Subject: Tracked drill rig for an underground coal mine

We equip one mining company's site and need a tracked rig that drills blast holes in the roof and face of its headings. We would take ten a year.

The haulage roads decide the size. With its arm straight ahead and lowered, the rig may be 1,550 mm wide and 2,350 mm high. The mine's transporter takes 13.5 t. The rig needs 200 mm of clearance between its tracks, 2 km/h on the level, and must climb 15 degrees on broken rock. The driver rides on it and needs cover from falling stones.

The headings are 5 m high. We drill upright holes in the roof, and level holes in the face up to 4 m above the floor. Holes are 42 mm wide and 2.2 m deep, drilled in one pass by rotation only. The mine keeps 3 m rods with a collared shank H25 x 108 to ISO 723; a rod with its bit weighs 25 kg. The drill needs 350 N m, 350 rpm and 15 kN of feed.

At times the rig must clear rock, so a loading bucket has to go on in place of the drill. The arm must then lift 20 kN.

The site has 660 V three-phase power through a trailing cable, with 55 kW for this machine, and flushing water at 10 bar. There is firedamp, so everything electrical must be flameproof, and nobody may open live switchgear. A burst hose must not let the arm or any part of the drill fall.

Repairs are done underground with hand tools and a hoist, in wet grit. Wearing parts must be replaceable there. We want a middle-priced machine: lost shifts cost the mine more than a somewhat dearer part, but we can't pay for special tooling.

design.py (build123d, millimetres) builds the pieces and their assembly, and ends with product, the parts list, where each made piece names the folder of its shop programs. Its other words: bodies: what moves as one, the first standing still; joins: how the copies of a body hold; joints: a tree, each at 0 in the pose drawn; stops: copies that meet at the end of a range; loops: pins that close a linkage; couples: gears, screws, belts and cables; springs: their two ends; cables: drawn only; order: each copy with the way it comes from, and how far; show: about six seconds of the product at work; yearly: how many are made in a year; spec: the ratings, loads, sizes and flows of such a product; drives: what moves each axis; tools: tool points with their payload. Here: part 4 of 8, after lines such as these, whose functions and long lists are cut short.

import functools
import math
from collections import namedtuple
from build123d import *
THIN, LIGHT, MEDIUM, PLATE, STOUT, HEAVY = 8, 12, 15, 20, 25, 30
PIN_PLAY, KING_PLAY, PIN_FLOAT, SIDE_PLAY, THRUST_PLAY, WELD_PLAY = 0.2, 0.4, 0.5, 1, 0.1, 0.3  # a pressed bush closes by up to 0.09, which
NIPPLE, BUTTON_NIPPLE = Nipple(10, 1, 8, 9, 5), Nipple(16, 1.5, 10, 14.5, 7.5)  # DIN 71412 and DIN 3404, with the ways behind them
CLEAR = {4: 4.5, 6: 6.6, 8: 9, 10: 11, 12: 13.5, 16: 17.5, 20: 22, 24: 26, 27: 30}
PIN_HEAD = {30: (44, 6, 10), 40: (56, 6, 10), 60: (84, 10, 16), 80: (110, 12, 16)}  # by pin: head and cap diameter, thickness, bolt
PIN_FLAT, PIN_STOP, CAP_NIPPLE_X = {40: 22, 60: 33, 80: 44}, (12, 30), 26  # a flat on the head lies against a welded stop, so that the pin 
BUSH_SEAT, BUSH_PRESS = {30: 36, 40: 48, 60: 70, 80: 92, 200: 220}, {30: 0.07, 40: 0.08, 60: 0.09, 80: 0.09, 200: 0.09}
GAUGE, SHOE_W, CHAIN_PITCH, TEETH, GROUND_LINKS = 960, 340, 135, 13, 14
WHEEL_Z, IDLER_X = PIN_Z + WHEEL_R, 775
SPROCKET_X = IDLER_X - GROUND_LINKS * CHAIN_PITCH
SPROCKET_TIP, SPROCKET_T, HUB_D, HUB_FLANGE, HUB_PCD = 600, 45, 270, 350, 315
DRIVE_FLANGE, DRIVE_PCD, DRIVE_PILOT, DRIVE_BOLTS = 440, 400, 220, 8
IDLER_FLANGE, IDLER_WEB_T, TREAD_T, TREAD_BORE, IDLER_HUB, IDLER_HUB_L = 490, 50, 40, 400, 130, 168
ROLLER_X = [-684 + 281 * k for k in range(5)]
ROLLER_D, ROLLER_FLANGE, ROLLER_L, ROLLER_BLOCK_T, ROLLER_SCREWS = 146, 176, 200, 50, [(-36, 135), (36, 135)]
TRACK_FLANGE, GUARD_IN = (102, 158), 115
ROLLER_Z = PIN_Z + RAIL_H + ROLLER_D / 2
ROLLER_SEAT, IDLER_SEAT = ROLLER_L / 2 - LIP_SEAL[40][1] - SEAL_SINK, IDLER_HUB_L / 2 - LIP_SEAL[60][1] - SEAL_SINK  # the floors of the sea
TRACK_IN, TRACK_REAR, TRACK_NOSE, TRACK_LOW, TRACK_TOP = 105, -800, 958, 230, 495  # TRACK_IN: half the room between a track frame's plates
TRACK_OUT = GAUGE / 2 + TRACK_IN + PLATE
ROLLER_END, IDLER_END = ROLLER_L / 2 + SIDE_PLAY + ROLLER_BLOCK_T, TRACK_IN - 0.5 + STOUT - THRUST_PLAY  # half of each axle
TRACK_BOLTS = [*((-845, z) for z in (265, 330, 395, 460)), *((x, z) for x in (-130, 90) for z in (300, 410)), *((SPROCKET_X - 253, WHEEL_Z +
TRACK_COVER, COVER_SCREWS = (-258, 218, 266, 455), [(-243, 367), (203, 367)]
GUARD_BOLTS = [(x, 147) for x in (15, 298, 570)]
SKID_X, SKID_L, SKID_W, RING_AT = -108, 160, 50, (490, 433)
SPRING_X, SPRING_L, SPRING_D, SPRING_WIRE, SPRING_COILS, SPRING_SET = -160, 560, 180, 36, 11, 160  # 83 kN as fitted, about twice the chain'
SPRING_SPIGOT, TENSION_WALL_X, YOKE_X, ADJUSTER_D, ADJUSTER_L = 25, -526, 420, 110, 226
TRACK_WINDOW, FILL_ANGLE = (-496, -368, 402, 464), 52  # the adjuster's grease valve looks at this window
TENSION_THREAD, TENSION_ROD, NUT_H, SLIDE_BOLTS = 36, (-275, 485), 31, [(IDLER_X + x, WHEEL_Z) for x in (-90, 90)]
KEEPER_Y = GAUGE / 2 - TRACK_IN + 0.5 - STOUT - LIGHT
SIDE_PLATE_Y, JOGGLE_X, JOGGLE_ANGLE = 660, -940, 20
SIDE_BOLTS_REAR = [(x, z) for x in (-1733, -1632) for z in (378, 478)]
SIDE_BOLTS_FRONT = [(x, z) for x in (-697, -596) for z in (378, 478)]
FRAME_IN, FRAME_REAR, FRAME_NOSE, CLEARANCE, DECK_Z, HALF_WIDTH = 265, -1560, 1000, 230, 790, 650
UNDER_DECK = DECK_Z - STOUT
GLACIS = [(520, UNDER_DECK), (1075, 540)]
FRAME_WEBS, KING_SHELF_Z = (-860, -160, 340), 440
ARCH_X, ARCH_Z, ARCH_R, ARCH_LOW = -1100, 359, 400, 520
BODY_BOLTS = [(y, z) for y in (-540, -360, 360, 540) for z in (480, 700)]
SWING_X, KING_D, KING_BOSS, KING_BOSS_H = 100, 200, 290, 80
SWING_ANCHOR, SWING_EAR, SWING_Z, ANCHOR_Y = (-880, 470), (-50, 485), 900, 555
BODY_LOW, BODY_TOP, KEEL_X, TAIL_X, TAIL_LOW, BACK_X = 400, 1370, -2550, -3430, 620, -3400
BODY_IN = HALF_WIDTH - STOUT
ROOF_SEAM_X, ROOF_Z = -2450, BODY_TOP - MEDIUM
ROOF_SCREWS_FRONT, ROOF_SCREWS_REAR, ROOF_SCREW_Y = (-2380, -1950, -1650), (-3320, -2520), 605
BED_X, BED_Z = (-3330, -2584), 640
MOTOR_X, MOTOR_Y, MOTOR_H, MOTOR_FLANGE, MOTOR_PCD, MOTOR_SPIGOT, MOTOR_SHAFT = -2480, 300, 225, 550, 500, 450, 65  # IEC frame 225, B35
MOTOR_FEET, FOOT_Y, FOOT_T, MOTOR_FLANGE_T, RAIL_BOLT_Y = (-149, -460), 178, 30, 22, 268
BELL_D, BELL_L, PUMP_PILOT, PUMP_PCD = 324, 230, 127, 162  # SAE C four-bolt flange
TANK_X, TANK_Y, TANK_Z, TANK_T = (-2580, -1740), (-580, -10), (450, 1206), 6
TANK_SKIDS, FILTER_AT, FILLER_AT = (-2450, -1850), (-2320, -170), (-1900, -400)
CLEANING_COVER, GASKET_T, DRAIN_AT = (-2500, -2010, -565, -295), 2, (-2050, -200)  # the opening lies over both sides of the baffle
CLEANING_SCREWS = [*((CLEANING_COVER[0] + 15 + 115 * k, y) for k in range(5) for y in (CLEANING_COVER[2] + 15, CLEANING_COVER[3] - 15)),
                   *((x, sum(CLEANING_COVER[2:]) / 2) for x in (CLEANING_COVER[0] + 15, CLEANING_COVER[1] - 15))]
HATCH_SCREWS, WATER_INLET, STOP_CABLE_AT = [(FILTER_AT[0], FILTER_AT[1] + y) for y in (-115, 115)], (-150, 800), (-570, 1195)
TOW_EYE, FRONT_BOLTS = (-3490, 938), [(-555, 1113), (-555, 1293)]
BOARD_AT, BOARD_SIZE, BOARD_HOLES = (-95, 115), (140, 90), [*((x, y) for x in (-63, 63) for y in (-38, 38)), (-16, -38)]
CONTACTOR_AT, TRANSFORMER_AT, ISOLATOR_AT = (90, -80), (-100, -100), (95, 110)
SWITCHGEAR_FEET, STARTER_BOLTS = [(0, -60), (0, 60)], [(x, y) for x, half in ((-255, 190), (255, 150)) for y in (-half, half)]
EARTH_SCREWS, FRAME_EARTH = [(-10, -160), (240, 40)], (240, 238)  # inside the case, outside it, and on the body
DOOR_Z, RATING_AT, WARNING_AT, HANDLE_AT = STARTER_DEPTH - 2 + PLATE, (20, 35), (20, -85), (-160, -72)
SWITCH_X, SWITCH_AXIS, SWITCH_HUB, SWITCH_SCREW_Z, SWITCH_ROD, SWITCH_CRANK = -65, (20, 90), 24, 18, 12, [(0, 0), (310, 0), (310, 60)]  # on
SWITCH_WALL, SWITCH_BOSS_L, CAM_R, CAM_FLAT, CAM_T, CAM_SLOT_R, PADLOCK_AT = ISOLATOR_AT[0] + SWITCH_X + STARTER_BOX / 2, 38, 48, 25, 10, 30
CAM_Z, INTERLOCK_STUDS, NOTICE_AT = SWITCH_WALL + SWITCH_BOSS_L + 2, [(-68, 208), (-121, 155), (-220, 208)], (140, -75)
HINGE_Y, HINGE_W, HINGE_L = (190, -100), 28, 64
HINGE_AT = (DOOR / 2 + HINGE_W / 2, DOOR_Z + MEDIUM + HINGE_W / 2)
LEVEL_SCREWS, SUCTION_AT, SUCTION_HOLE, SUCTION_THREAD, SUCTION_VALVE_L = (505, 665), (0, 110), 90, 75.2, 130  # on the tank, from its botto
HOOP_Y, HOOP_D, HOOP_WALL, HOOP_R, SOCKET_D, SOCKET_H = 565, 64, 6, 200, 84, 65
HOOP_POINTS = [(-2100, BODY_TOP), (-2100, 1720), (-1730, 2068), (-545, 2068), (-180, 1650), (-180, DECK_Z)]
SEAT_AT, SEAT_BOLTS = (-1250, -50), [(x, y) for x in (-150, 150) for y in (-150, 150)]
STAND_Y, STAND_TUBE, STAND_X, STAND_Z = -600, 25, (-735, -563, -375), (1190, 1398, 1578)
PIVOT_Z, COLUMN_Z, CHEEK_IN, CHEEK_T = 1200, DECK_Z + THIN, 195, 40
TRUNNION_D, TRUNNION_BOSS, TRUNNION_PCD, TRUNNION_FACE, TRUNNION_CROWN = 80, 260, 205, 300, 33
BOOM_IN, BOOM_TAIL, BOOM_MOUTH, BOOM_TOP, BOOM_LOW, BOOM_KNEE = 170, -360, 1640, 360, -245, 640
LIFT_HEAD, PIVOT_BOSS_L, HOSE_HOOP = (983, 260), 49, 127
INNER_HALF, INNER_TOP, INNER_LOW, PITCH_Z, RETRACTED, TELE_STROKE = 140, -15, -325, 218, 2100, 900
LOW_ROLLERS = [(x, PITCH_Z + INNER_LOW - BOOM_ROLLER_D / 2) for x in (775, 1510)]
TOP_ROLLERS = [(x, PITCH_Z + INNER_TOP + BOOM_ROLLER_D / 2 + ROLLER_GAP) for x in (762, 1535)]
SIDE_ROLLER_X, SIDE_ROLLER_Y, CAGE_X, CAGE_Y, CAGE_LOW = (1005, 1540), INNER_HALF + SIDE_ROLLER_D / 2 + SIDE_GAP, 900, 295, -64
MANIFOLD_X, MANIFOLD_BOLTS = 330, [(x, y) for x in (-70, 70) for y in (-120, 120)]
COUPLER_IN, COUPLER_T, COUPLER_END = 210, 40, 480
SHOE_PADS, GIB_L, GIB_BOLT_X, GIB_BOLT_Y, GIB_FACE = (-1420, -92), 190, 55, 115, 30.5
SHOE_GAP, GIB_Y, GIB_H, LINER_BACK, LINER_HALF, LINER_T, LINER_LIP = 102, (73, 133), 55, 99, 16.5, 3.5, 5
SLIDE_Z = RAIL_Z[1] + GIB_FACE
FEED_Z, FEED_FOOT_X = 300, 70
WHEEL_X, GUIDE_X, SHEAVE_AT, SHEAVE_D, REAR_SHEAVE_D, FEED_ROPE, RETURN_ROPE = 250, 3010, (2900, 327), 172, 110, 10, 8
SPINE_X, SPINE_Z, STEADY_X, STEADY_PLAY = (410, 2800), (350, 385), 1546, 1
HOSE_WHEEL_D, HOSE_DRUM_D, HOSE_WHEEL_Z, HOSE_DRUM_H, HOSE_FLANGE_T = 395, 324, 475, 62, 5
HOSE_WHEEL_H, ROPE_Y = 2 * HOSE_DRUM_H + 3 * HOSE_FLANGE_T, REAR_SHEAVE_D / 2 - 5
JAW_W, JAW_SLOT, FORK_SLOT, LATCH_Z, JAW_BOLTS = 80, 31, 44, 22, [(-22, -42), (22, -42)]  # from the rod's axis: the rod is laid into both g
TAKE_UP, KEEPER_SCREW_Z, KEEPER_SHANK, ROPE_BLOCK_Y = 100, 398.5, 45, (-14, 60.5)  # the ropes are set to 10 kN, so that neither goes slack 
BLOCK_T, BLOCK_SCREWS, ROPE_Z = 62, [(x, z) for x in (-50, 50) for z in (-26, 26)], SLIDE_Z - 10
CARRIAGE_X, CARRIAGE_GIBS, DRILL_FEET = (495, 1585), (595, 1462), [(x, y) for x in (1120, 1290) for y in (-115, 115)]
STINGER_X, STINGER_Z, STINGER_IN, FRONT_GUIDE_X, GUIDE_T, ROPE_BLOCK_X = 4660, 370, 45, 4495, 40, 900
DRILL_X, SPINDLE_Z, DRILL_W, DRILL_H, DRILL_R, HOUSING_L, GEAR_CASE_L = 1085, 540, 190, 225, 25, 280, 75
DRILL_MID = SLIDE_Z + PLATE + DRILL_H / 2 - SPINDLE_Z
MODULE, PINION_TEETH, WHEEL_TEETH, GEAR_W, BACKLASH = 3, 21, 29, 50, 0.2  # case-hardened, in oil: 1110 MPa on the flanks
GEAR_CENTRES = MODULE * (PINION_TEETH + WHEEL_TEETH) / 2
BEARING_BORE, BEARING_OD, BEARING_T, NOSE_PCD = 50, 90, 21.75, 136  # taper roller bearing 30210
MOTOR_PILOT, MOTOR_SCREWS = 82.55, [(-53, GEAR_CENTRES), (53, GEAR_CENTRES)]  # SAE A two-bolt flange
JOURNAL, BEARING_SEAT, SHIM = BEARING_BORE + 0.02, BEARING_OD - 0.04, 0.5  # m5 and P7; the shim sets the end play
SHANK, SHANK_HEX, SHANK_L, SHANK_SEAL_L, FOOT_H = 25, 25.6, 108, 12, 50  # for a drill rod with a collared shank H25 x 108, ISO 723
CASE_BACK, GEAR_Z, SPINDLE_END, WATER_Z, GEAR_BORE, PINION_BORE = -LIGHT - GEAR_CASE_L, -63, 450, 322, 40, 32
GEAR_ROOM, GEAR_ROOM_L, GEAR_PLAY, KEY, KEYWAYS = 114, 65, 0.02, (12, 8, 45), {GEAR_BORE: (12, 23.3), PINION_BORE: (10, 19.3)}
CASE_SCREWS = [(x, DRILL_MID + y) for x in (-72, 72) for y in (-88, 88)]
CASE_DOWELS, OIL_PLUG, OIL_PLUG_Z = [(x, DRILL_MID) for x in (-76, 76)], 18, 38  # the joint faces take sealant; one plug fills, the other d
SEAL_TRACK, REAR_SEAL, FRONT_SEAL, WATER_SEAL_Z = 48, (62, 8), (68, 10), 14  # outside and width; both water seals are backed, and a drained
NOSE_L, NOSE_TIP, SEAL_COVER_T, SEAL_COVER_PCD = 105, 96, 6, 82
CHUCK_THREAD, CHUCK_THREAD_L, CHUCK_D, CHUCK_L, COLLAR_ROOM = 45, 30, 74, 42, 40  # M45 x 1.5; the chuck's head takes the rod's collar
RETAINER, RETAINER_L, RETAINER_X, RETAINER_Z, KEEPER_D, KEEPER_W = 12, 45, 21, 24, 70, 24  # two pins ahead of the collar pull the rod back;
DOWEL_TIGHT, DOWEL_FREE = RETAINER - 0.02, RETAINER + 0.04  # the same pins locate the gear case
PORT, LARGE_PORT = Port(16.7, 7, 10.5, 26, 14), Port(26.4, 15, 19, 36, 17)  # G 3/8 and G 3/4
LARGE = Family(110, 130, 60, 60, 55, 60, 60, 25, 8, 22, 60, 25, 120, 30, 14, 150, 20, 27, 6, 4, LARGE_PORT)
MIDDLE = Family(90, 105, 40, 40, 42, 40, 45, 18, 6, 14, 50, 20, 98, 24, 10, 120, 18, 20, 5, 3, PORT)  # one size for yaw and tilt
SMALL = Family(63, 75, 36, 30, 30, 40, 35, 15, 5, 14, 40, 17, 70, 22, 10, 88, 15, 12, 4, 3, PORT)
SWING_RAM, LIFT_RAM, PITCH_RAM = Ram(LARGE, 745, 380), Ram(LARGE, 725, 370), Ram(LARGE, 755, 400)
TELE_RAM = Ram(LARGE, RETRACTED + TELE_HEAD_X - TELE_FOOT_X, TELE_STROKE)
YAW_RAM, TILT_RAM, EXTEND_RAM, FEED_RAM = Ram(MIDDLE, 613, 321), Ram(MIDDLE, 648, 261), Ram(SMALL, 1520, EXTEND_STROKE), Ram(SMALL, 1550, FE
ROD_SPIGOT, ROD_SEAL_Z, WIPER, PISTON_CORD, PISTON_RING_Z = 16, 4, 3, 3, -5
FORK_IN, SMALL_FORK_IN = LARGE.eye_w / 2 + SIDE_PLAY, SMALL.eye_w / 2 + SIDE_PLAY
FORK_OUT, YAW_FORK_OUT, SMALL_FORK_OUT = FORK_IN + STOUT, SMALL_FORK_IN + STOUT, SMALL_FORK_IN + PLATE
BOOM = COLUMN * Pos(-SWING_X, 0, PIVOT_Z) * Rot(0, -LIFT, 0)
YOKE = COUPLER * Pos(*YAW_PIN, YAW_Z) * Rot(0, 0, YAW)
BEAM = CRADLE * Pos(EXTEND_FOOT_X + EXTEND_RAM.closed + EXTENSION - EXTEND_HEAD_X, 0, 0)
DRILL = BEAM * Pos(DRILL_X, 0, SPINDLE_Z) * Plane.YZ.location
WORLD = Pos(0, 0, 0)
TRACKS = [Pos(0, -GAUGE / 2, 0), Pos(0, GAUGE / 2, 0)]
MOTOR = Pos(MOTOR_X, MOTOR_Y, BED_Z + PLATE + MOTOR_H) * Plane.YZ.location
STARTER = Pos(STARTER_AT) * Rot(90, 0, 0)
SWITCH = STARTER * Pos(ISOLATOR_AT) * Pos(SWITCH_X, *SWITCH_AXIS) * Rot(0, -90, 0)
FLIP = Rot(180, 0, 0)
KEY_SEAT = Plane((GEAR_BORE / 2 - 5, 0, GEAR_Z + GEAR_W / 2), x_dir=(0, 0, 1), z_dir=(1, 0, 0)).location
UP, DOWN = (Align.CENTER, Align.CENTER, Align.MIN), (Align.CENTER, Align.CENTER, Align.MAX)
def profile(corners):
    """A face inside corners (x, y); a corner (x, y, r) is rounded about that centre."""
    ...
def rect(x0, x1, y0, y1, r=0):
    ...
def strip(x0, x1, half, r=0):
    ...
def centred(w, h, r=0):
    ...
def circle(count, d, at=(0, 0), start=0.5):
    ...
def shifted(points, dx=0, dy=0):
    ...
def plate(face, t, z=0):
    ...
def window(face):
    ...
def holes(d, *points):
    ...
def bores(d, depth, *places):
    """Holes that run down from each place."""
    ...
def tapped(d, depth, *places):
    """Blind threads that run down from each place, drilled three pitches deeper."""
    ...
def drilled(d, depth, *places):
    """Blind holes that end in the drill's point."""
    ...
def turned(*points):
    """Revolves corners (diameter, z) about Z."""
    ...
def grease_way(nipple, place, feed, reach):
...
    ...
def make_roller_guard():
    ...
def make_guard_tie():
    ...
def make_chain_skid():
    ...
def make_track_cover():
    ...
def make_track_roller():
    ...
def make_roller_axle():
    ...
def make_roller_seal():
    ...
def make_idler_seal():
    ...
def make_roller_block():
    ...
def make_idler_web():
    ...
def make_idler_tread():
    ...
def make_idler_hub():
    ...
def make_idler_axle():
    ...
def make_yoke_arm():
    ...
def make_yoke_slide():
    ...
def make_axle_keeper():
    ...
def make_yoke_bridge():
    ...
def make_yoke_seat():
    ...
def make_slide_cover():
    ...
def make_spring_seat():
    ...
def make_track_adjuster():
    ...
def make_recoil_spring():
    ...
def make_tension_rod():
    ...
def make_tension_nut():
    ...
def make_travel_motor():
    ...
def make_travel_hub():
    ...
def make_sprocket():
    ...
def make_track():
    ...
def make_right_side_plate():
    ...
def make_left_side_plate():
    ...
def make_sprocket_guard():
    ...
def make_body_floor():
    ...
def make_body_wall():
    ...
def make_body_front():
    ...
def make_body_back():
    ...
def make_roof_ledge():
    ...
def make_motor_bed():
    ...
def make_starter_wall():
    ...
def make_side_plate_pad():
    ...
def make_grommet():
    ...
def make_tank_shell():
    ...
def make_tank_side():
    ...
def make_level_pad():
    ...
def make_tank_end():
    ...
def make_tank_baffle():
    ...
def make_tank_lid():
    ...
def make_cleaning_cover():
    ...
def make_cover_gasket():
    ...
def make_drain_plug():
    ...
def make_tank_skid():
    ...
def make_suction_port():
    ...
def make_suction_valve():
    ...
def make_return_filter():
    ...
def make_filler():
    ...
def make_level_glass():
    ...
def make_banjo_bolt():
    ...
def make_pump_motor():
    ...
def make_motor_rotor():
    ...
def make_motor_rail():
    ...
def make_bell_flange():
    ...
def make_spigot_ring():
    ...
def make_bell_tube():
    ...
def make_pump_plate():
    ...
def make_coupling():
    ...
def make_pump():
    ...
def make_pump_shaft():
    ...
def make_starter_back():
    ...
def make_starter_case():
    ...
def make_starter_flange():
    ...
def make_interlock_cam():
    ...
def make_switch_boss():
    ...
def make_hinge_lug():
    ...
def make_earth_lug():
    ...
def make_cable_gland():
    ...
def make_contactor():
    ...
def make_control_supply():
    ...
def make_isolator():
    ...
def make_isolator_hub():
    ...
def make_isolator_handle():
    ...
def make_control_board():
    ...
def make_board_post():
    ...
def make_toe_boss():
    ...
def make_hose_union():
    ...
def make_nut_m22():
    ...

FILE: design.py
def make_front_guide():
    with BuildPart() as piece:
        plate(rect(-STINGER_IN, STINGER_IN, 470, SPINDLE_Z + 45, 8), GUIDE_T)
        window(rod_slot(FORK_SLOT, SPINDLE_Z))
        holes(12, *shifted(JAW_BOLTS, 0, SPINDLE_Z))
    return piece.part


def make_middle_guide():
    half = [(60, SLIDE_Z + MEDIUM), (44, 480), (44, SPINDLE_Z + 45)]
    with BuildPart() as piece:
        plate(profile([*half, *((-y, z) for y, z in half[::-1])]), GUIDE_T)
        window(rod_slot(FORK_SLOT, SPINDLE_Z))
        holes(12, *shifted(JAW_BOLTS, 0, SPINDLE_Z))
    return piece.part


def make_guide_jaw():
    with BuildPart() as piece:
        plate(rect(-JAW_W / 2, JAW_W / 2, -60, 40, 6), STOUT)
        window(rod_slot(JAW_SLOT))
        holes(CLEAR[12], *JAW_BOLTS)
        bores(12.5, JAW_W / 2, *rearward(-JAW_W / 2, (LATCH_Z, STOUT / 2)))
        bores(12, JAW_W / 2, *forward(JAW_W / 2, (LATCH_Z, STOUT / 2)))
    return piece.part


def make_latch_screw():
    with BuildPart() as piece:
        turned((0, -JAW_W), (12, -JAW_W), (12, 0), (20, 0), (20, 40), (0, 40))
        add(Solid.make_cylinder(4, 70, Plane((0, -35, 30), z_dir=(0, 1, 0))))
    return piece.part


def make_traveller_bar():
    eye = FEED_FOOT_X + FEED_RAM.closed
    with BuildPart() as piece:
        plate(profile([(315, SPINE_Z[0]), (eye - 30, SPINE_Z[0]), (eye, FEED_Z, 30), (*SHEAVE_AT, 32), (3095, 370), (3095, SLIDE_Z), (2990, SLIDE_Z), (2950, SPINE_Z[1]), (SPINE_X[0], SPINE_Z[1]), (385, SLIDE_Z), (315, SLIDE_Z)]), THIN)
        holes(SMALL.pin, (eye, FEED_Z), SHEAVE_AT)
    return piece.part


def make_traveller_spine():
    w, h = 2 * SMALL_FORK_IN, SPINE_Z[1] - SPINE_Z[0]
    with BuildPart() as piece:
        plate(centred(w, h, 8) - centred(w - 8, h - 8, 4), SPINE_X[1] - SPINE_X[0])  # ties the two bars against buckling
    return piece.part


def make_wheel_slide():
    with BuildPart() as piece:
        plate(strip(WHEEL_X - 100, CARRIAGE_X[0], GIB_Y[1], 8), MEDIUM)
        holes(40, (WHEEL_X, 0))
        holes(CLEAR[12], *gib_bolts(WHEEL_X))
    return piece.part


def make_guide_slide():
    with BuildPart() as piece:
        plate(strip(GUIDE_X - GIB_L / 2, GUIDE_X + GIB_L / 2, GIB_Y[1], 8), MEDIUM)
        holes(CLEAR[12], *gib_bolts(GUIDE_X))
    return piece.part


def make_wheel_axle():
    shank, top = 40 - PIN_PLAY, HOSE_WHEEL_Z + HOSE_WHEEL_H + 0.4
    low = [(0, SLIDE_Z - 26), (shank, SLIDE_Z - 26), (shank, SLIDE_Z + MEDIUM), (70, SLIDE_Z + MEDIUM)]
    with BuildPart() as piece:
        turned(*low, (70, HOSE_WHEEL_Z), (shank, HOSE_WHEEL_Z), (shank, top), (0, top))
        tapped(10, 18, Pos(0, 0, top), Pos(0, 0, SLIDE_Z - 26) * FLIP)
    return piece.part


def make_front_sheave():
    return sheave(SHEAVE_D, BUSH_SEAT[30], 40, FEED_ROPE)


def make_rear_sheave():
    return sheave(REAR_SHEAVE_D, BUSH_SEAT[40], 25, RETURN_ROPE)


def make_hose_wheel_flange():
    with BuildPart() as piece:
        round_tube(HOSE_WHEEL_D, (HOSE_WHEEL_D - 70 - WELD_PLAY) / 2, HOSE_FLANGE_T)
        holes(80, *circle(5, 200))
    return piece.part


def make_hose_wheel_drum():
    with BuildPart() as piece:
        round_tube(HOSE_DRUM_D, 5, HOSE_DRUM_H)
    return piece.part


def make_hose_wheel_hub():
    with BuildPart() as piece:
        ring(70, BUSH_SEAT[40], HOSE_WHEEL_H)
    return piece.part


def make_carriage():
    with BuildPart() as piece:
        plate(strip(*CARRIAGE_X, GIB_Y[1], 10), PLATE)
        holes(CLEAR[12], *gib_bolts(*CARRIAGE_GIBS))
        holes(16, *DRILL_FEET)
    return piece.part


def make_rope_block():
    screw = (KEEPER_SCREW_Z, STOUT / 2)
    with BuildPart() as piece:
        plate(rect(*ROPE_BLOCK_Y, SLIDE_Z - 30, SLIDE_Z), STOUT)
        window(rope_slot(0, ROPE_Z, FEED_ROPE + 1, -1))
        window(rope_slot(ROPE_Y, ROPE_Z, RETURN_ROPE + 1, -1))
        bores(8, ROPE_BLOCK_Y[1] - ROPE_BLOCK_Y[0], *rearward(ROPE_BLOCK_Y[0], screw))  # one screw shuts both slots
        bores(CLEAR[8], KEEPER_SHANK, *rearward(ROPE_BLOCK_Y[0], screw))
    return piece.part


def make_rope_guard():
    with BuildPart() as piece:
        round_tube(REAR_SHEAVE_D + 30, 13.5, MEDIUM)
        window(strip(0, REAR_SHEAVE_D, REAR_SHEAVE_D))  # keeps the rope in the rear sheave; the beam's floor and the guide slide do so at the front one
    return piece.part


# Drill
def make_drill_housing():
    with BuildPart() as piece:
        plate(Pos(0, DRILL_MID) * centred(DRILL_W, DRILL_H, DRILL_R), HOUSING_L)
        holes(BEARING_SEAT, (0, 0))
        tapped(12, 26, *below(0, *CASE_SCREWS))
        drilled(DOWEL_TIGHT, 19, *below(0, *CASE_DOWELS))
        tapped(10, 22, *on_top(HOUSING_L, *circle(6, NOSE_PCD)))
    return piece.part


def make_drill_foot():
    with BuildPart() as piece:
        Box(60, 40, FOOT_H, align=UP)
        holes(CLEAR[16], (0, 0))
    return piece.part


def make_bearing_plate():
    with BuildPart() as piece:
        plate(Pos(0, DRILL_MID) * centred(DRILL_W, DRILL_H, DRILL_R), LIGHT)
        holes(80, (0, 0))
        holes(CLEAR[12], *CASE_SCREWS)
        holes(DOWEL_FREE, *CASE_DOWELS)
    return piece.part


def make_gear_case():
    with BuildPart() as piece:
        plate(Pos(0, DRILL_MID) * centred(DRILL_W, DRILL_H, DRILL_R), GEAR_CASE_L)
        bores(GEAR_ROOM, GEAR_ROOM_L, Pos(0, 0, GEAR_CASE_L))
        holes(MOTOR_PILOT, (0, GEAR_CENTRES))
        holes(CLEAR[12], *CASE_SCREWS)
        holes(12, *MOTOR_SCREWS)
        drilled(DOWEL_FREE, 19, *on_top(GEAR_CASE_L, *CASE_DOWELS))
        bores(OIL_PLUG, DRILL_W, *forward(DRILL_W / 2, (0, OIL_PLUG_Z)))
    return piece.part

def make_drill_nose():
    fit, front, rear = BEARING_SEAT - 0.06, NOSE_L - FRONT_SEAL[1], WATER_SEAL_Z + REAR_SEAL[1]
    inside = [(FRONT_SEAL[0], NOSE_L), (FRONT_SEAL[0], front), (64, front), (64, rear + 4), (REAR_SEAL[0], rear), (REAR_SEAL[0], WATER_SEAL_Z), (52, WATER_SEAL_Z), (52, 0), (REAR_SEAL[0], 0)]
    with BuildPart() as piece:
        turned((REAR_SEAL[0], SHIM - 10), (fit - 1, SHIM - 10), (fit, -9), (fit, 0), (165, 0), (165, 20), (159, 23), (112, 23), (112, 65), (NOSE_TIP, NOSE_L), *inside)
        holes(CLEAR[10], *circle(6, NOSE_PCD))
        tapped(6, 12, *on_top(NOSE_L, *circle(4, SEAL_COVER_PCD)))
        bores(PORT.hole, 35, Pos(-57, 0, WATER_Z - HOUSING_L) * Rot(0, -90, 0))
        bores(5, 60, *[Rot(0, 0, a) * forward(83, (0, WATER_SEAL_Z / 2))[0] for a in (60, 240)])  # weep holes
    return piece.part


def make_seal_cover():
    with BuildPart() as piece:
        round_tube(NOSE_TIP, (NOSE_TIP - SEAL_TRACK - 3) / 2, SEAL_COVER_T)
        holes(CLEAR[6], *circle(4, SEAL_COVER_PCD))
    return piece.part


def make_oil_plug():
    return screw_plug(OIL_PLUG, 23, 8)


def spindle_blank():
    relief, front, floor, thread = JOURNAL - 1, HOUSING_L - 10 - BEARING_T, SPINDLE_END - SHANK_L - SHANK_SEAL_L, SPINDLE_END - CHUCK_THREAD_L - 8
    shoulder = GEAR_Z + GEAR_W
    rear = [(0, GEAR_Z + 0.5), (GEAR_BORE - 1, GEAR_Z + 0.5), (GEAR_BORE - GEAR_PLAY, GEAR_Z + 1.5), (GEAR_BORE - GEAR_PLAY, shoulder - 4), (GEAR_BORE - 1, shoulder - 4), (GEAR_BORE - 1, shoulder), (JOURNAL, shoulder)]
    collar = [(JOURNAL, BEARING_T - 4), (relief, BEARING_T - 4), (relief, BEARING_T), (60, BEARING_T), (60, front), (relief, front), (relief, front + 4), (JOURNAL, front + 4)]
    track = [(JOURNAL, front + 20), (SEAL_TRACK, front + 22), (SEAL_TRACK, thread - 6), (CHUCK_THREAD, thread)]  # the front cone passes clear over the seals' track
    nose = [(CHUCK_THREAD, SPINDLE_END - 1), (CHUCK_THREAD - 2, SPINDLE_END)]
    with BuildPart() as blank:
        turned(*rear, *collar, *track, *nose, (SHANK, SPINDLE_END), (SHANK, floor), (0, floor - 0.3 * SHANK))
        tapped(10, 18, Pos(0, 0, GEAR_Z + 0.5) * FLIP)
    return blank.part


def make_spindle():
    with BuildPart() as piece:
        add(spindle_blank())
        extrude(Pos(0, 0, SPINDLE_END) * profile(circle(6, SHANK_HEX / math.cos(math.pi / 6), start=0)), SHANK_L, dir=(0, 0, -1), mode=Mode.SUBTRACT)  # the rod's collar bears on the nose
        bores(8.5, 60, *left(30, (0, WATER_Z)))  # flushing water
        extrude(KEY_SEAT * key_face(), 10, dir=(1, 0, 0), mode=Mode.SUBTRACT)
    return piece.part


def make_chuck_head():
    a, b = RETAINER_Z - KEEPER_W / 2, RETAINER_Z + KEEPER_W / 2
    with BuildPart() as piece:
        turned((CHUCK_THREAD, -CHUCK_THREAD_L), (CHUCK_D, -CHUCK_THREAD_L), (CHUCK_D, a), (KEEPER_D, a), (KEEPER_D, b), (CHUCK_D, b), (CHUCK_D, CHUCK_L - 2), (CHUCK_D - 4, CHUCK_L),
               (COLLAR_ROOM + 6, CHUCK_L), (COLLAR_ROOM, CHUCK_L - 5), (COLLAR_ROOM, 0), (CHUCK_THREAD, 0))
        bores(RETAINER + 0.2, CHUCK_D, *left(CHUCK_D / 2, (-RETAINER_X, RETAINER_Z), (RETAINER_X, RETAINER_Z)))
    return piece.part


def make_small_dowel():
    return dowel(RETAINER, RETAINER_L)


def make_keeper_ring():
    return seal(KEEPER_D - 0.4, KEEPER_D + 8, KEEPER_W)


def make_shank_seal():
    return seal(10, SHANK + 0.3, SHANK_SEAL_L + 2)  # the shank's end squeezes it by 2


def make_drill_wheel():
    with BuildPart() as piece:
        plate(gear_face(WHEEL_TEETH), GEAR_W)
        holes(GEAR_BORE, (0, 0))
        window(strip(0, KEYWAYS[GEAR_BORE][1], KEYWAYS[GEAR_BORE][0] / 2))  # DIN 6885 keyway
    return piece.part


def make_drill_pinion():
    with BuildPart() as piece:
        plate(gear_face(PINION_TEETH), GEAR_W)
        holes(PINION_BORE, (0, 0))
        window(strip(0, KEYWAYS[PINION_BORE][1], KEYWAYS[PINION_BORE][0] / 2))  # DIN 6885 keyway
    return piece.part


def make_wheel_key():
    with BuildPart() as piece:
        plate(key_face(), KEY[1])
    return piece.part


def make_bearing_cup():
    with BuildPart() as piece:
        turned((73.4, 0), (BEARING_OD - 3, 0), (BEARING_OD, 1.5), (BEARING_OD, 17), (83.2, 17))
    return piece.part


def make_bearing_cone():
    with BuildPart() as piece:
        turned((BEARING_BORE, 1.75), (74.3, 1.75), (83.1, 17), (70, 19), (66, BEARING_T), (BEARING_BORE, BEARING_T))  # inner ring with its rollers
    return piece.part


def make_bearing_shim():
    with BuildPart() as piece:
        round_tube(89.8, 9.9, SHIM)
    return piece.part


def make_spindle_seal():
    return lip_seal(SEAL_TRACK, *REAR_SEAL)


def make_front_seal():
    return lip_seal(SEAL_TRACK, *FRONT_SEAL)


def make_drill_motor():
    with BuildPart() as piece:
        round_bar(MOTOR_PILOT - 0.05, 0, 6)
        plate(profile([(-53, 0, 14), (0, 0, 47), (53, 0, 14), (0, 0, 47)]), 16, -16)
        round_bar(84, -60, -16)
        plate(centred(86, 100, 14), 90, -150)
        round_bar(92, -195, -150)
        bores(PINION_BORE + 0.13, 106, Pos(0, 0, 6))
        holes(CLEAR[12], *shifted(MOTOR_SCREWS, 0, -GEAR_CENTRES))
    return piece.part


def make_drill_motor_shaft():
    with BuildPart() as piece:
        round_bar(PINION_BORE + 0.03, -99.8, 68)
        plate(strip(11, 19, 4.98), 45, 21)
    return piece.part


# Pins and bushes
def make_fork_pin():
    return pin(60, GRIP["fork"])


def make_roller_pin():
    return pin(60, GRIP["roller"], 95)


def make_lock_pin():
    return pin_blank(60, GRIP["lock"])


def make_pitch_pin():
    feed = 100
    with BuildPart() as piece:
        add(pin(80, GRIP["pitch"], feed))
        grease_way(NIPPLE, Pos(CAP_NIPPLE_X, 0, GRIP["pitch"] + PIN_FLOAT), feed, 40 - CAP_NIPPLE_X)
    return piece.part


def make_side_roller_pin():
    return pin(40, GRIP["side roller"])


def make_tilt_pin():
    return pin(60, GRIP["tilt"], 100)


def make_tilt_rod_pin():
    return pin(40, GRIP["tilt"], 112)


def make_tilt_foot_pin():
    return pin(40, GRIP["tilt foot"])


def make_yaw_fork_pin():
    return pin(40, GRIP["yaw fork"])


def make_small_fork_pin():
    return pin(30, GRIP["small fork"], flat=False)


def make_tube_pin():
    return pin(30, GRIP["tube"], flat=False)


def make_traveller_pin():
    return pin(30, GRIP["traveller"], 20, flat=False)


def make_short_flanged_pin():
    return flanged_pin(GRIP["fork"], FORK_OUT)


def make_long_flanged_pin():
    return flanged_pin(GRIP["lift"], 70)


def make_pin_stop():
    with BuildPart() as piece:
        plate(strip(0, PIN_STOP[0], PIN_STOP[1] / 2), PIN_STOP[0], -PIN_STOP[0])
    return piece.part


def make_grease_nipple():
    with BuildPart() as piece:
        plate(profile(circle(6, 12.7)), 3)
        turned((0, -5.5), (NIPPLE.thread, -5.5), (NIPPLE.thread, 0), (5, 0), (5, 5.8), (6.5, 6.8), (6.5, 8), (3.2, 10.5), (0, 10.5))
        bores(2.5, 12, *below(-5.5, (0, 0)))
    return piece.part


def make_angled_nipple():
    with BuildPart() as piece:
        plate(profile(circle(6, 12.7)), 14)
        round_bar(NIPPLE.thread, -5.5, 0)
        add(forward(0, (0, 9))[0] * Solid.revolve(Plane.XZ * profile([(0, 0), (3, 0), (3, 5.5), (2.45, 6.9), (2.45, 8.3), (3.25, 9.3), (3.25, 10.4), (1.6, 13), (0, 13)]), 360, Axis.Z))
        bores(2.5, 14.5, *below(-5.5, (0, 0)))
    return piece.part


def make_button_nipple():
    with BuildPart() as piece:
        plate(profile(circle(6, 25.4)), 5)
        turned((0, -7), (BUTTON_NIPPLE.thread, -7), (BUTTON_NIPPLE.thread, 0), (15, 0), (15, 9), (22, 10), (22, 13), (0, 14))
        bores(5, 17, *below(-7, (0, 0)))
    return piece.part


def make_pin_cap_30():
    return pin_cap(30)


def make_pin_cap_40():
    return pin_cap(40)


def make_pin_cap_60():
    return pin_cap(60)


def make_pin_cap_80():
    with BuildPart() as piece:
        add(pin_cap(80))
        holes(18, (CAP_NIPPLE_X, 0))
    return piece.part


def make_bush_30():
    return bush(30, SMALL.eye_w)


def make_bush_40():
    return bush(40, 40)


def make_short_bush_40():
    return bush(40, STOUT)


def make_bush_60():
    return bush(60, LARGE.eye_w)


def make_bush_80():
    return bush(80, COUPLER_IN - SIDE_PLAY - INNER_HALF)


def make_trunnion_bush():
    return bush(TRUNNION_D, PIVOT_BOSS_L)


def make_king_bush():
    return bush(KING_D, KING_BOSS_H)


# Cylinders
def make_large_eye():
    return cylinder_eye(LARGE)


def make_large_base():
    return cylinder_base(LARGE)


def make_large_collar():
    return cylinder_collar(LARGE)


def make_large_gland():
    return cylinder_gland(LARGE)


def make_large_piston():
    return cylinder_piston(LARGE)


def make_large_piston_seal():
    return crowned_seal(LARGE.bore - 2 * LARGE.seal, LARGE.bore)


def make_large_rod_seal():
    return crowned_seal(LARGE.rod + 2 * LARGE.seal, LARGE.rod)


def make_large_wiper():
    return crowned_seal(LARGE.rod + 2 * WIPER, LARGE.rod)


def make_large_gland_ring():
    return gland_ring(LARGE)


def make_large_piston_ring():
    return piston_ring(LARGE)


def make_large_piston_bolt():
    return piston_bolt(LARGE)


def make_middle_eye():
    return cylinder_eye(MIDDLE)


def make_middle_base():
    return cylinder_base(MIDDLE)


def make_middle_collar():
    return cylinder_collar(MIDDLE)


def make_middle_gland():
    return cylinder_gland(MIDDLE)


def make_middle_piston():
    return cylinder_piston(MIDDLE)


def make_middle_piston_seal():
    return crowned_seal(MIDDLE.bore - 2 * MIDDLE.seal, MIDDLE.bore)


def make_middle_rod_seal():
    return crowned_seal(MIDDLE.rod + 2 * MIDDLE.seal, MIDDLE.rod)


def make_middle_wiper():
    return crowned_seal(MIDDLE.rod + 2 * WIPER, MIDDLE.rod)


def make_middle_gland_ring():
    return gland_ring(MIDDLE)


def make_middle_piston_ring():
    return piston_ring(MIDDLE)


def make_middle_piston_bolt():
    return piston_bolt(MIDDLE)


def make_small_eye():
    return cylinder_eye(SMALL)


def make_small_base():
    return cylinder_base(SMALL)


def make_small_collar():
    return cylinder_collar(SMALL)


def make_small_gland():
    return cylinder_gland(SMALL)


def make_small_piston():
    return cylinder_piston(SMALL)


def make_small_piston_seal():
    return crowned_seal(SMALL.bore - 2 * SMALL.seal, SMALL.bore)


def make_small_rod_seal():
    return crowned_seal(SMALL.rod + 2 * SMALL.seal, SMALL.rod)


def make_small_wiper():
    return crowned_seal(SMALL.rod + 2 * WIPER, SMALL.rod)


def make_small_gland_ring():
    return gland_ring(SMALL)


def make_small_piston_ring():
    return piston_ring(SMALL)


def make_small_piston_bolt():
    return piston_bolt(SMALL)


def make_swing_tube():
    return cylinder_tube(SWING_RAM)


def make_swing_rod():
    return cylinder_rod(SWING_RAM)


def make_lift_tube():
    return cylinder_tube(LIFT_RAM)


def make_lift_rod():
    return cylinder_rod(LIFT_RAM)


def make_tele_tube():
    return cylinder_tube(TELE_RAM)


def make_tele_rod():
    return cylinder_rod(TELE_RAM)


def make_pitch_tube():
    return cylinder_tube(PITCH_RAM)


def make_pitch_rod():
    return cylinder_rod(PITCH_RAM)


def make_yaw_tube():
    return cylinder_tube(YAW_RAM)


def make_yaw_rod():
    return cylinder_rod(YAW_RAM)


def make_tilt_tube():
    return cylinder_tube(TILT_RAM)


def make_tilt_rod():
    return cylinder_rod(TILT_RAM)


def make_extend_tube():
    return cylinder_tube(EXTEND_RAM)


def make_extend_rod():
    return cylinder_rod(EXTEND_RAM)


def make_feed_tube():
    return cylinder_tube(FEED_RAM)


def make_feed_rod():
    return cylinder_rod(FEED_RAM)


def make_port():
    return oil_port(PORT)


def make_large_port():
    return oil_port(LARGE_PORT)


def make_load_valve():
    return load_valve(LARGE_PORT)


def make_small_load_valve():
    return load_valve(PORT)


# Screws
def make_countersunk_screw_m20x60():
    return sunk_screw(60)


def make_nut_m12():
    return hex_nut(12, 10.8)


def make_nut_m16():
    return hex_nut(16, 14.8)


def make_lock_nut_m24():
    return hex_nut(24, 12)


if __name__ == "__main__":
    king_bosses = [Pos(SWING_X, 0, z - KING_BOSS_H) for z in (KING_SHELF_Z + STOUT, DECK_Z + 5)]
    rollers = within(TRACKS, left(0, *[(x, ROLLER_Z) for x in ROLLER_X]))
    axle_ends = [FLIP, WORLD]
    roller_axles = inward(GAUGE / 2 + ROLLER_END, *[(x, ROLLER_Z) for x in ROLLER_X])
    drives = outward(GAUGE / 2 - TRACK_IN, (SPROCKET_X, WHEEL_Z))
    tensioners = within(TRACKS, forward(0, (0, WHEEL_Z)))
    idlers = within(TRACKS, Pos(IDLER_X, 0, WHEEL_Z))
    pivot = (-SWING_X, PIVOT_Z)
    boom_rollers = [*TOP_ROLLERS, *LOW_ROLLERS]
    side_rollers = within(BOOM, on_top(CAGE_LOW, *mirrored(*[(x, SIDE_ROLLER_Y) for x in SIDE_ROLLER_X])))
    side_pins = [at * Rot(0, 0, 90 * k) for k, at in zip((1, 1, -1, -1), side_rollers)]  # each flat looks at the boom
    manifold = BOOM * Pos(MANIFOLD_X, 0, BOOM_TOP)
    yaw_axis = [YOKE * FLIP, YOKE]
    wheel = BEAM * Pos(WHEEL_X, 0, 0)
    wheel_ends = [wheel * Pos(0, 0, SLIDE_Z - STOUT - 1) * FLIP, wheel * Pos(0, 0, HOSE_WHEEL_Z + HOSE_WHEEL_H + 0.4)]
    bearings = [DRILL, DRILL * Pos(0, 0, HOUSING_L - 10) * FLIP]
    motor = DRILL * Pos(0, GEAR_CENTRES, CASE_BACK)
    assembly = Compound(children=[
        # Main frame
        *placed(make_frame_floor(), up(CLEARANCE)),  # Frame floor
        *placed(make_frame_web(), [across(x) for x in FRAME_WEBS]),  # Frame web
        *placed(make_king_shelf(), up(KING_SHELF_Z)),  # King shelf
        *placed(make_frame_side(), flanks(FRAME_IN, HEAVY)),  # Frame side
        *placed(make_nose_plate(), across(FRAME_NOSE - PLATE)),  # Nose plate
        *placed(make_frame_bulkhead(), across(FRAME_REAR)),  # Frame bulkhead
        *placed(make_deck(), up(UNDER_DECK)),  # Deck
        *placed(make_glacis(), slope(*GLACIS)),  # Glacis
        *placed(make_king_boss(), king_bosses),  # King boss
        *placed(make_rear_track_pad(), flanks(FRAME_IN + HEAVY, 60)),  # Rear track pad
        *placed(make_front_track_pad(), flanks(FRAME_IN + HEAVY, 60)),  # Front track pad
        *placed(make_tail_track_pad(), flanks(FRAME_IN + HEAVY, 60)),  # Tail track pad
        *placed(make_deck_doubler(), shelves(UNDER_DECK - HEAVY, HEAVY)),  # Deck doubler
        *placed(make_fender_liner(), on_top(ARCH_Z + ARCH_R, *mirrored((ARCH_X, (HALF_WIDTH - PLATE + FRAME_IN + HEAVY) / 2))), TURNS[0]),  # Fender liner
        *placed(make_fender_cheek(), flanks(HALF_WIDTH - PLATE, PLATE)),  # Fender cheek
        *placed(make_anchor_cheek(), flanks(ANCHOR_Y, STOUT)),  # Anchor cheek
        *placed(make_anchor_post(), on_top(0, *ANCHORS), rearward(-100, (0, 0))),  # Anchor post
        *placed(make_anchor_lug(), on_top(0, *ANCHORS), up(*FORK_Z)),  # Anchor lug
        *placed(make_hoop_socket(), on_top(DECK_Z, *mirrored((HOOP_POINTS[-1][0], HOOP_Y)))),  # Hoop socket
        *placed(make_seat_rail(), on_top(DECK_Z, *shifted(mirrored((0, SEAT_BOLTS[-1][1])), *SEAT_AT))),  # Seat rail
        *placed(make_lashing_ring(), forward(FRAME_NOSE, (0, 400)), Rot(0, 0, 90)),  # Lashing ring
        # Valve stand
        *placed(make_short_stand_post(), Pos(STAND_X[0], STAND_Y, DECK_Z)),  # Short stand post
        *placed(make_tall_stand_post(), Pos(STAND_X[2], STAND_Y, DECK_Z)),  # Tall stand post
        *placed(make_long_stand_rail(), forward(STAND_X[0] + STAND_TUBE / 2, (STAND_Y, STAND_Z[0]))),  # Long stand rail
        *placed(make_step_rail(), forward(STAND_X[0] + STAND_TUBE / 2, (STAND_Y, STAND_Z[1]))),  # Step rail
        *placed(make_stand_riser(), Pos(STAND_X[1], STAND_Y, STAND_Z[1] - STAND_TUBE / 2)),  # Stand riser
        *placed(make_top_stand_rail(), forward(STAND_X[1] + STAND_TUBE / 2, *[(STAND_Y, z) for z in STAND_Z[1:]])),  # Top stand rail
        *placed(make_valve_shelf(), SHELF),  # Valve shelf
        *placed(make_gauge_plate(), GAUGE_PLATE),  # Gauge plate
        *placed(make_king_bush(), king_bosses),  # King bush
        # Track frames
        *placed(make_inner_track_plate(), flanks(GAUGE / 2 - TRACK_IN - PLATE, PLATE)),  # Inner track plate
        *placed(make_tension_wall(), TRACKS, across(TENSION_WALL_X)),  # Tension wall
        *placed(make_track_top(), TRACKS, up(TRACK_TOP - 5)),  # Track top
        *placed(make_outer_track_plate(), flanks(TRACK_OUT - PLATE, PLATE)),  # Outer track plate
        *placed(make_track_flange(), TRACKS, shelves(TRACK_LOW - PLATE, PLATE)),  # Track flange
        *placed(make_track_gusset(), [at for x in ROLLER_X for at in (Pos(x + THIN / 2, -TRACK_OUT, TRACK_LOW) * TURNS[0] * across(0), Pos(x - THIN / 2, TRACK_OUT, TRACK_LOW) * across(0))]),  # Track gusset
        *placed(make_window_sill(), flanks(TRACK_OUT, PLATE)),  # Window sill
        *placed(make_roller_guard(), TRACKS, flanks(GUARD_IN, PLATE)),  # Roller guard
        *placed(make_chain_skid(), TRACKS, Pos(SKID_X, 0, 0), flanks(25, SKID_W)),  # Chain skid
        *placed(make_lashing_ring(), Pos(RING_AT[0], 0, RING_AT[1]), [side(-TRACK_OUT), TURNS[0] * side(-TRACK_OUT)]),  # Lashing ring
        *placed(make_guard_tie(), TRACKS, left(-GUARD_IN, *GUARD_BOLTS)),  # Guard tie
        *placed(hex_bolt(20, 50), TRACKS, outward(GUARD_IN + PLATE, *GUARD_BOLTS)),  # Bolt M20x50
        *placed(make_track_roller(), rollers),  # Track roller
        *placed(make_bush_40(), rollers, axle_ends, up(ROLLER_SEAT - 40)),  # Bush 40
        *placed(make_roller_seal(), rollers, axle_ends, up(ROLLER_SEAT)),  # Roller seal
        *placed(make_roller_block(), TRACKS, [Pos(x, 0, ROLLER_Z) for x in ROLLER_X], TURNS, side(-ROLLER_L / 2 - SIDE_PLAY)),  # Roller block
        *placed(cap_screw(12, 40), TRACKS, on_top(TRACK_LOW, *[p for x in ROLLER_X for p in shifted(mirrored(*ROLLER_SCREWS), x)])),  # Cap screw M12x40
        *placed(make_roller_axle(), roller_axles),  # Roller axle
        *placed(make_grease_nipple(), roller_axles, on_head(40)),  # Grease nipple
        *placed(make_pin_cap_40(), roller_axles, up(2 * ROLLER_END)),  # Pin cap 40
        *placed(hex_bolt(10, 20), roller_axles, up(2 * ROLLER_END + PIN_HEAD[40][1])),  # Bolt M10x20
        *placed(hex_bolt(24, 70), outward(GAUGE / 2 - TRACK_IN, *TRACK_BOLTS)),  # Bolt M24x70
        # Travel drives
        *placed(make_travel_motor(), drives),  # Travel motor
        *placed(make_travel_hub(), drives),  # Travel hub
        *placed(hex_bolt(16, 45), drives, on_top(STOUT, *circle(DRIVE_BOLTS, DRIVE_PCD))),  # Bolt M16x45
        *placed(make_sprocket(), Pos(SPROCKET_X, 0, WHEEL_Z), flanks((GAUGE - SPROCKET_T) / 2, SPROCKET_T)),  # Sprocket
        *placed(hex_bolt(16, 70), drives, on_top(TRACK_IN + SPROCKET_T / 2, *circle(DRIVE_BOLTS, HUB_PCD))),  # Bolt M16x70
        # Idlers and tensioners
        *placed(make_yoke_bridge(), TRACKS, Pos(0, 0, WHEEL_Z), across(YOKE_X)),  # Yoke bridge
        *placed(make_yoke_arm(), TRACKS, flanks(TRACK_IN - PLATE - 0.5, PLATE)),  # Yoke arm
        *placed(make_yoke_slide(), TRACKS, flanks(TRACK_IN - 0.5, STOUT)),  # Yoke slide
        *placed(make_yoke_seat(), tensioners, below(YOKE_X, (0, 0))),  # Yoke seat
        *placed(make_tension_rod(), tensioners),  # Tension rod
        *placed(make_tension_nut(), tensioners, up(YOKE_X + HEAVY)),  # Tension nut
        *placed(make_recoil_spring(), tensioners, up(SPRING_X)),  # Recoil spring
        *placed(make_spring_seat(), tensioners, up(SPRING_X - PLATE)),  # Spring seat
        *placed(make_tension_nut(), tensioners, up(SPRING_X - PLATE - NUT_H)),  # Tension nut
        *placed(make_track_adjuster(), [at * Rot(0, 0, 90 - k * FILL_ANGLE) for k, at in zip((-1, 1), tensioners)]),  # Track adjuster
        *placed(make_idler_hub(), idlers, side(IDLER_HUB_L / 2)),  # Idler hub
        *placed(make_idler_web(), idlers, side(IDLER_WEB_T / 2)),  # Idler web
        *placed(make_idler_tread(), idlers, flanks(IDLER_WEB_T / 2, TREAD_T)),  # Idler tread
        *placed(make_bush_60(), idlers, inward(IDLER_SEAT, (0, 0))),  # Bush 60
        *placed(make_idler_seal(), idlers, outward(IDLER_SEAT, (0, 0))),  # Idler seal
        *placed(make_idler_axle(), outward(GAUGE / 2, (IDLER_X, WHEEL_Z))),  # Idler axle
        *placed(make_grease_nipple(), outward(GAUGE / 2 + IDLER_END, (IDLER_X, WHEEL_Z))),  # Grease nipple
        *placed(make_axle_keeper(), flanks(KEEPER_Y, LIGHT)),  # Axle keeper
        *placed(hex_bolt(16, 35), inward(KEEPER_Y, *SLIDE_BOLTS)),  # Bolt M16x35
        *placed(make_tension_nut(), tensioners, up(TENSION_WALL_X - NUT_H)),  # Tension nut
        *placed(make_slide_cover(), flanks(TRACK_OUT + 4.5, MEDIUM)),  # Slide cover
        *placed(hex_bolt(16, 35), outward(TRACK_OUT + 4.5 + MEDIUM, *SLIDE_BOLTS)),  # Bolt M16x35
        *placed(make_track_cover(), flanks(TRACK_OUT, 6)),  # Track cover
        *placed(hex_bolt(12, 30), outward(TRACK_OUT + 6, *COVER_SCREWS)),  # Bolt M12x30
        *placed(make_track(), TRACKS),  # Track
        # Rear body
        *placed(make_body_floor(), up(BODY_LOW)),  # Body floor
        *placed(make_body_front(), across(FRAME_REAR - PLATE)),  # Body front
        *placed(make_body_wall(), flanks(BODY_IN, STOUT)),  # Body wall
        *placed(make_toe_boss(), inward(BODY_IN, TOW_EYE)),  # Toe boss
        *placed(make_motor_bed(), up(BED_Z - PLATE)),  # Motor bed
        *placed(make_body_back(), across(BACK_X)),  # Body back
        *placed(make_starter_wall(), STARTER, up(-2 * PLATE)),  # Starter wall
        *placed(make_roof_ledge(), on_top(ROOF_Z - PLATE, *mirrored((0, ROOF_SCREW_Y)))),  # Roof ledge
        *placed(make_side_plate_pad(), flanks(HALF_WIDTH, SIDE_PLATE_Y - HALF_WIDTH)),  # Side plate pad
        *placed(hex_bolt(24, 50), rearward(FRAME_REAR - PLATE, *BODY_BOLTS)),  # Bolt M24x50
        *placed(make_grommet(), forward(FRAME_REAR - PLATE, STOP_CABLE_AT)),  # Grommet
        *placed(hex_bolt(16, 35), forward(FRAME_REAR, *FRONT_BOLTS)),  # Bolt M16x35
        *placed(make_hose_union(), forward(BACK_X, WATER_INLET)),  # Hose union
        *placed(make_nut_m22(), forward(BACK_X + PLATE, WATER_INLET)),  # Nut M22
        *placed(make_right_side_plate(), side(-SIDE_PLATE_Y)),  # Right side plate
        *placed(make_left_side_plate(), side(SIDE_PLATE_Y + STOUT)),  # Left side plate
        *placed(make_sprocket_guard(), flanks(SIDE_PLATE_Y - MEDIUM, MEDIUM)),  # Sprocket guard
        *placed(make_countersunk_screw_m20x60(), outward(SIDE_PLATE_Y + STOUT, *SIDE_BOLTS_REAR)),  # Countersunk screw M20x60
        *placed(make_countersunk_screw_m20x60(), outward(TRACK_OUT + STOUT, *SIDE_BOLTS_FRONT)),  # Countersunk screw M20x60

        # Tank
        *placed(make_tank_shell(), TANK, Rot(0, 0, 90)),  # Tank shell
        *placed(make_tank_side(), TANK, side(TANK_HALF)),  # Tank side
        *placed(make_tank_baffle(), TANK, across(-60)),  # Tank baffle
        *placed(make_tank_end(), Pos(0, sum(TANK_Y) / 2, TANK_Z[0]), [across(TANK_X[0]), across(TANK_X[1] - TANK_T)]),  # Tank end
        *placed(make_tank_lid(), up(TANK_Z[1])),  # Tank lid
        *placed(make_tank_skid(), on_top(BODY_LOW + PLATE, *[(x, sum(TANK_Y) / 2) for x in TANK_SKIDS])),  # Tank skid
        *placed(make_suction_port(), TANK, left(TANK_HALF, SUCTION_AT)),  # Suction port
        *placed(make_large_port(), below(TANK_Z[0], DRAIN_AT)),  # Large port
        *placed(make_drain_plug(), below(TANK_Z[0] - LARGE_PORT.height, DRAIN_AT)),  # Drain plug
        *placed(make_suction_valve(), TANK, left(TANK_HALF + 25, SUCTION_AT), TURNS[0]),  # Suction valve
        *placed(make_cover_gasket(), up(TANK_Z[1] + LIGHT)),  # Cover gasket
        *placed(make_cleaning_cover(), up(TANK_Z[1] + LIGHT + GASKET_T)),  # Cleaning cover
        *placed(hex_bolt(10, 20), on_top(TANK_Z[1] + LIGHT + GASKET_T + 6, *CLEANING_SCREWS)),  # Bolt M10x20
        *placed(make_level_pad(), LEVEL_GLASS, up(-LIGHT)),  # Level pad
        *placed(make_return_filter(), on_top(TANK_Z[1] + LIGHT, FILTER_AT)),  # Return filter
        *placed(hex_bolt(10, 30), on_top(TANK_Z[1] + 2 * LIGHT, *circle(4, 170, FILTER_AT))),  # Bolt M10x30
        *placed(make_filler(), on_top(TANK_Z[1] + LIGHT, FILLER_AT)),  # Filler
        *placed(hex_bolt(10, 20), on_top(TANK_Z[1] + LIGHT + THIN, *circle(4, 125, FILLER_AT))),  # Bolt M10x20
        *placed(hex_bolt(16, 45), below(BODY_LOW, *TANK_BOLTS)),  # Bolt M16x45
        *placed(make_level_glass(), LEVEL_GLASS),  # Level glass
        *placed(make_banjo_bolt(), LEVEL_GLASS, on_top(18, *LEVEL_HOLES)),  # Banjo bolt
        # Motor and pump
        *placed(make_pump_motor(), MOTOR),  # Pump motor
        *placed(make_motor_rotor(), MOTOR),  # Motor rotor
        *placed(make_motor_rail(), on_top(BED_Z, *[(MOTOR_X + x, MOTOR_Y) for x in MOTOR_FEET])),  # Motor rail
        *placed(hex_bolt(16, 70), below(BED_Z, *FOOT_SCREWS)),  # Bolt M16x70
        *placed(make_nut_m16(), on_top(BED_Z + PLATE + FOOT_T, *FOOT_SCREWS)),  # Nut M16
        *placed(make_coupling(), MOTOR),  # Coupling
        *placed(make_spigot_ring(), MOTOR),  # Spigot ring
        *placed(make_bell_flange(), MOTOR, up(THIN)),  # Bell flange
        *placed(make_bell_tube(), MOTOR, up(THIN + PLATE)),  # Bell tube
        *placed(make_pump_plate(), MOTOR, up(BELL_L - PLATE)),  # Pump plate
        *placed(hex_bolt(16, 70), MOTOR, on_top(THIN + PLATE, *circle(8, MOTOR_PCD))),  # Bolt M16x70
        *placed(make_nut_m16(), MOTOR, below(-MOTOR_FLANGE_T, *circle(8, MOTOR_PCD))),  # Nut M16
        *placed(make_pump(), MOTOR, up(BELL_L)),  # Pump
        *placed(make_pump_shaft(), MOTOR, up(BELL_L)),  # Pump shaft
        *placed(cap_screw(12, 40), MOTOR, on_top(BELL_L + 18, *circle(4, PUMP_PCD))),  # Cap screw M12x40
        *placed(hex_bolt(16, 45), on_top(BED_Z + PLATE, *BED_SCREWS)),  # Bolt M16x45
        # Starter
        *placed(make_starter_back(), STARTER, up(-PLATE)),  # Starter back
        *placed(make_starter_case(), STARTER),  # Starter case
        *placed(make_starter_flange(), STARTER, up(DOOR_Z - PLATE)),  # Starter flange
        *placed(make_switch_boss(), SWITCH, up(SWITCH_WALL)),  # Switch boss
        *placed(make_hinge_lug(), STARTER, [side(y) for y in HINGE_Y], Pos(HINGE_AT), Rot(0, 0, 90)),  # Hinge lug
        *placed(cap_screw(8, 10), SWITCH, on_top(SWITCH_WALL + SWITCH_BOSS_L, (0, -CAM_SLOT_R))),  # Cap screw M8x10
        *placed(make_contactor(), STARTER, Pos(CONTACTOR_AT)),  # Contactor
        *placed(make_control_supply(), STARTER, Pos(TRANSFORMER_AT)),  # Control supply
        *placed(make_isolator(), STARTER, Pos(ISOLATOR_AT)),  # Isolator
        *placed(make_isolator_hub(), SWITCH),  # Isolator hub
        *placed(cap_screw(6, 16), STARTER, on_top(6, *SWITCHGEAR_SCREWS)),  # Cap screw M6x16
        *placed(make_board_post(), STARTER, on_top(0, *shifted(BOARD_HOLES, *BOARD_AT))),  # Board post
        *placed(make_control_board(), STARTER, on_top(15, BOARD_AT)),  # Control board
        *placed(cap_screw(4, 8), STARTER, on_top(16.6, *shifted(BOARD_HOLES, *BOARD_AT))),  # Cap screw M4x8
        *placed(make_cable_gland(), STARTER, gland_places()),  # Cable gland
        *placed(make_earth_lug(), STARTER, on_top(0, *EARTH_SCREWS), Rot(0, 0, -90)),  # Earth lug
        *placed(cap_screw(8, 10), STARTER, on_top(2, *EARTH_SCREWS)),  # Cap screw M8x10
        *placed(make_isolator_handle(), SWITCH, rearward(0, (0, 2)), Rot(180, 0, 0)),  # Isolator handle
        *placed(make_interlock_cam(), SWITCH, up(CAM_Z)),  # Interlock cam
        *placed(cap_screw(6, 16), SWITCH, forward(SWITCH_HUB / 2, (0, SWITCH_SCREW_Z))),  # Cap screw M6x16
        *placed(hex_bolt(16, 45), STARTER, on_top(0, *STARTER_BOLTS)),  # Bolt M16x45
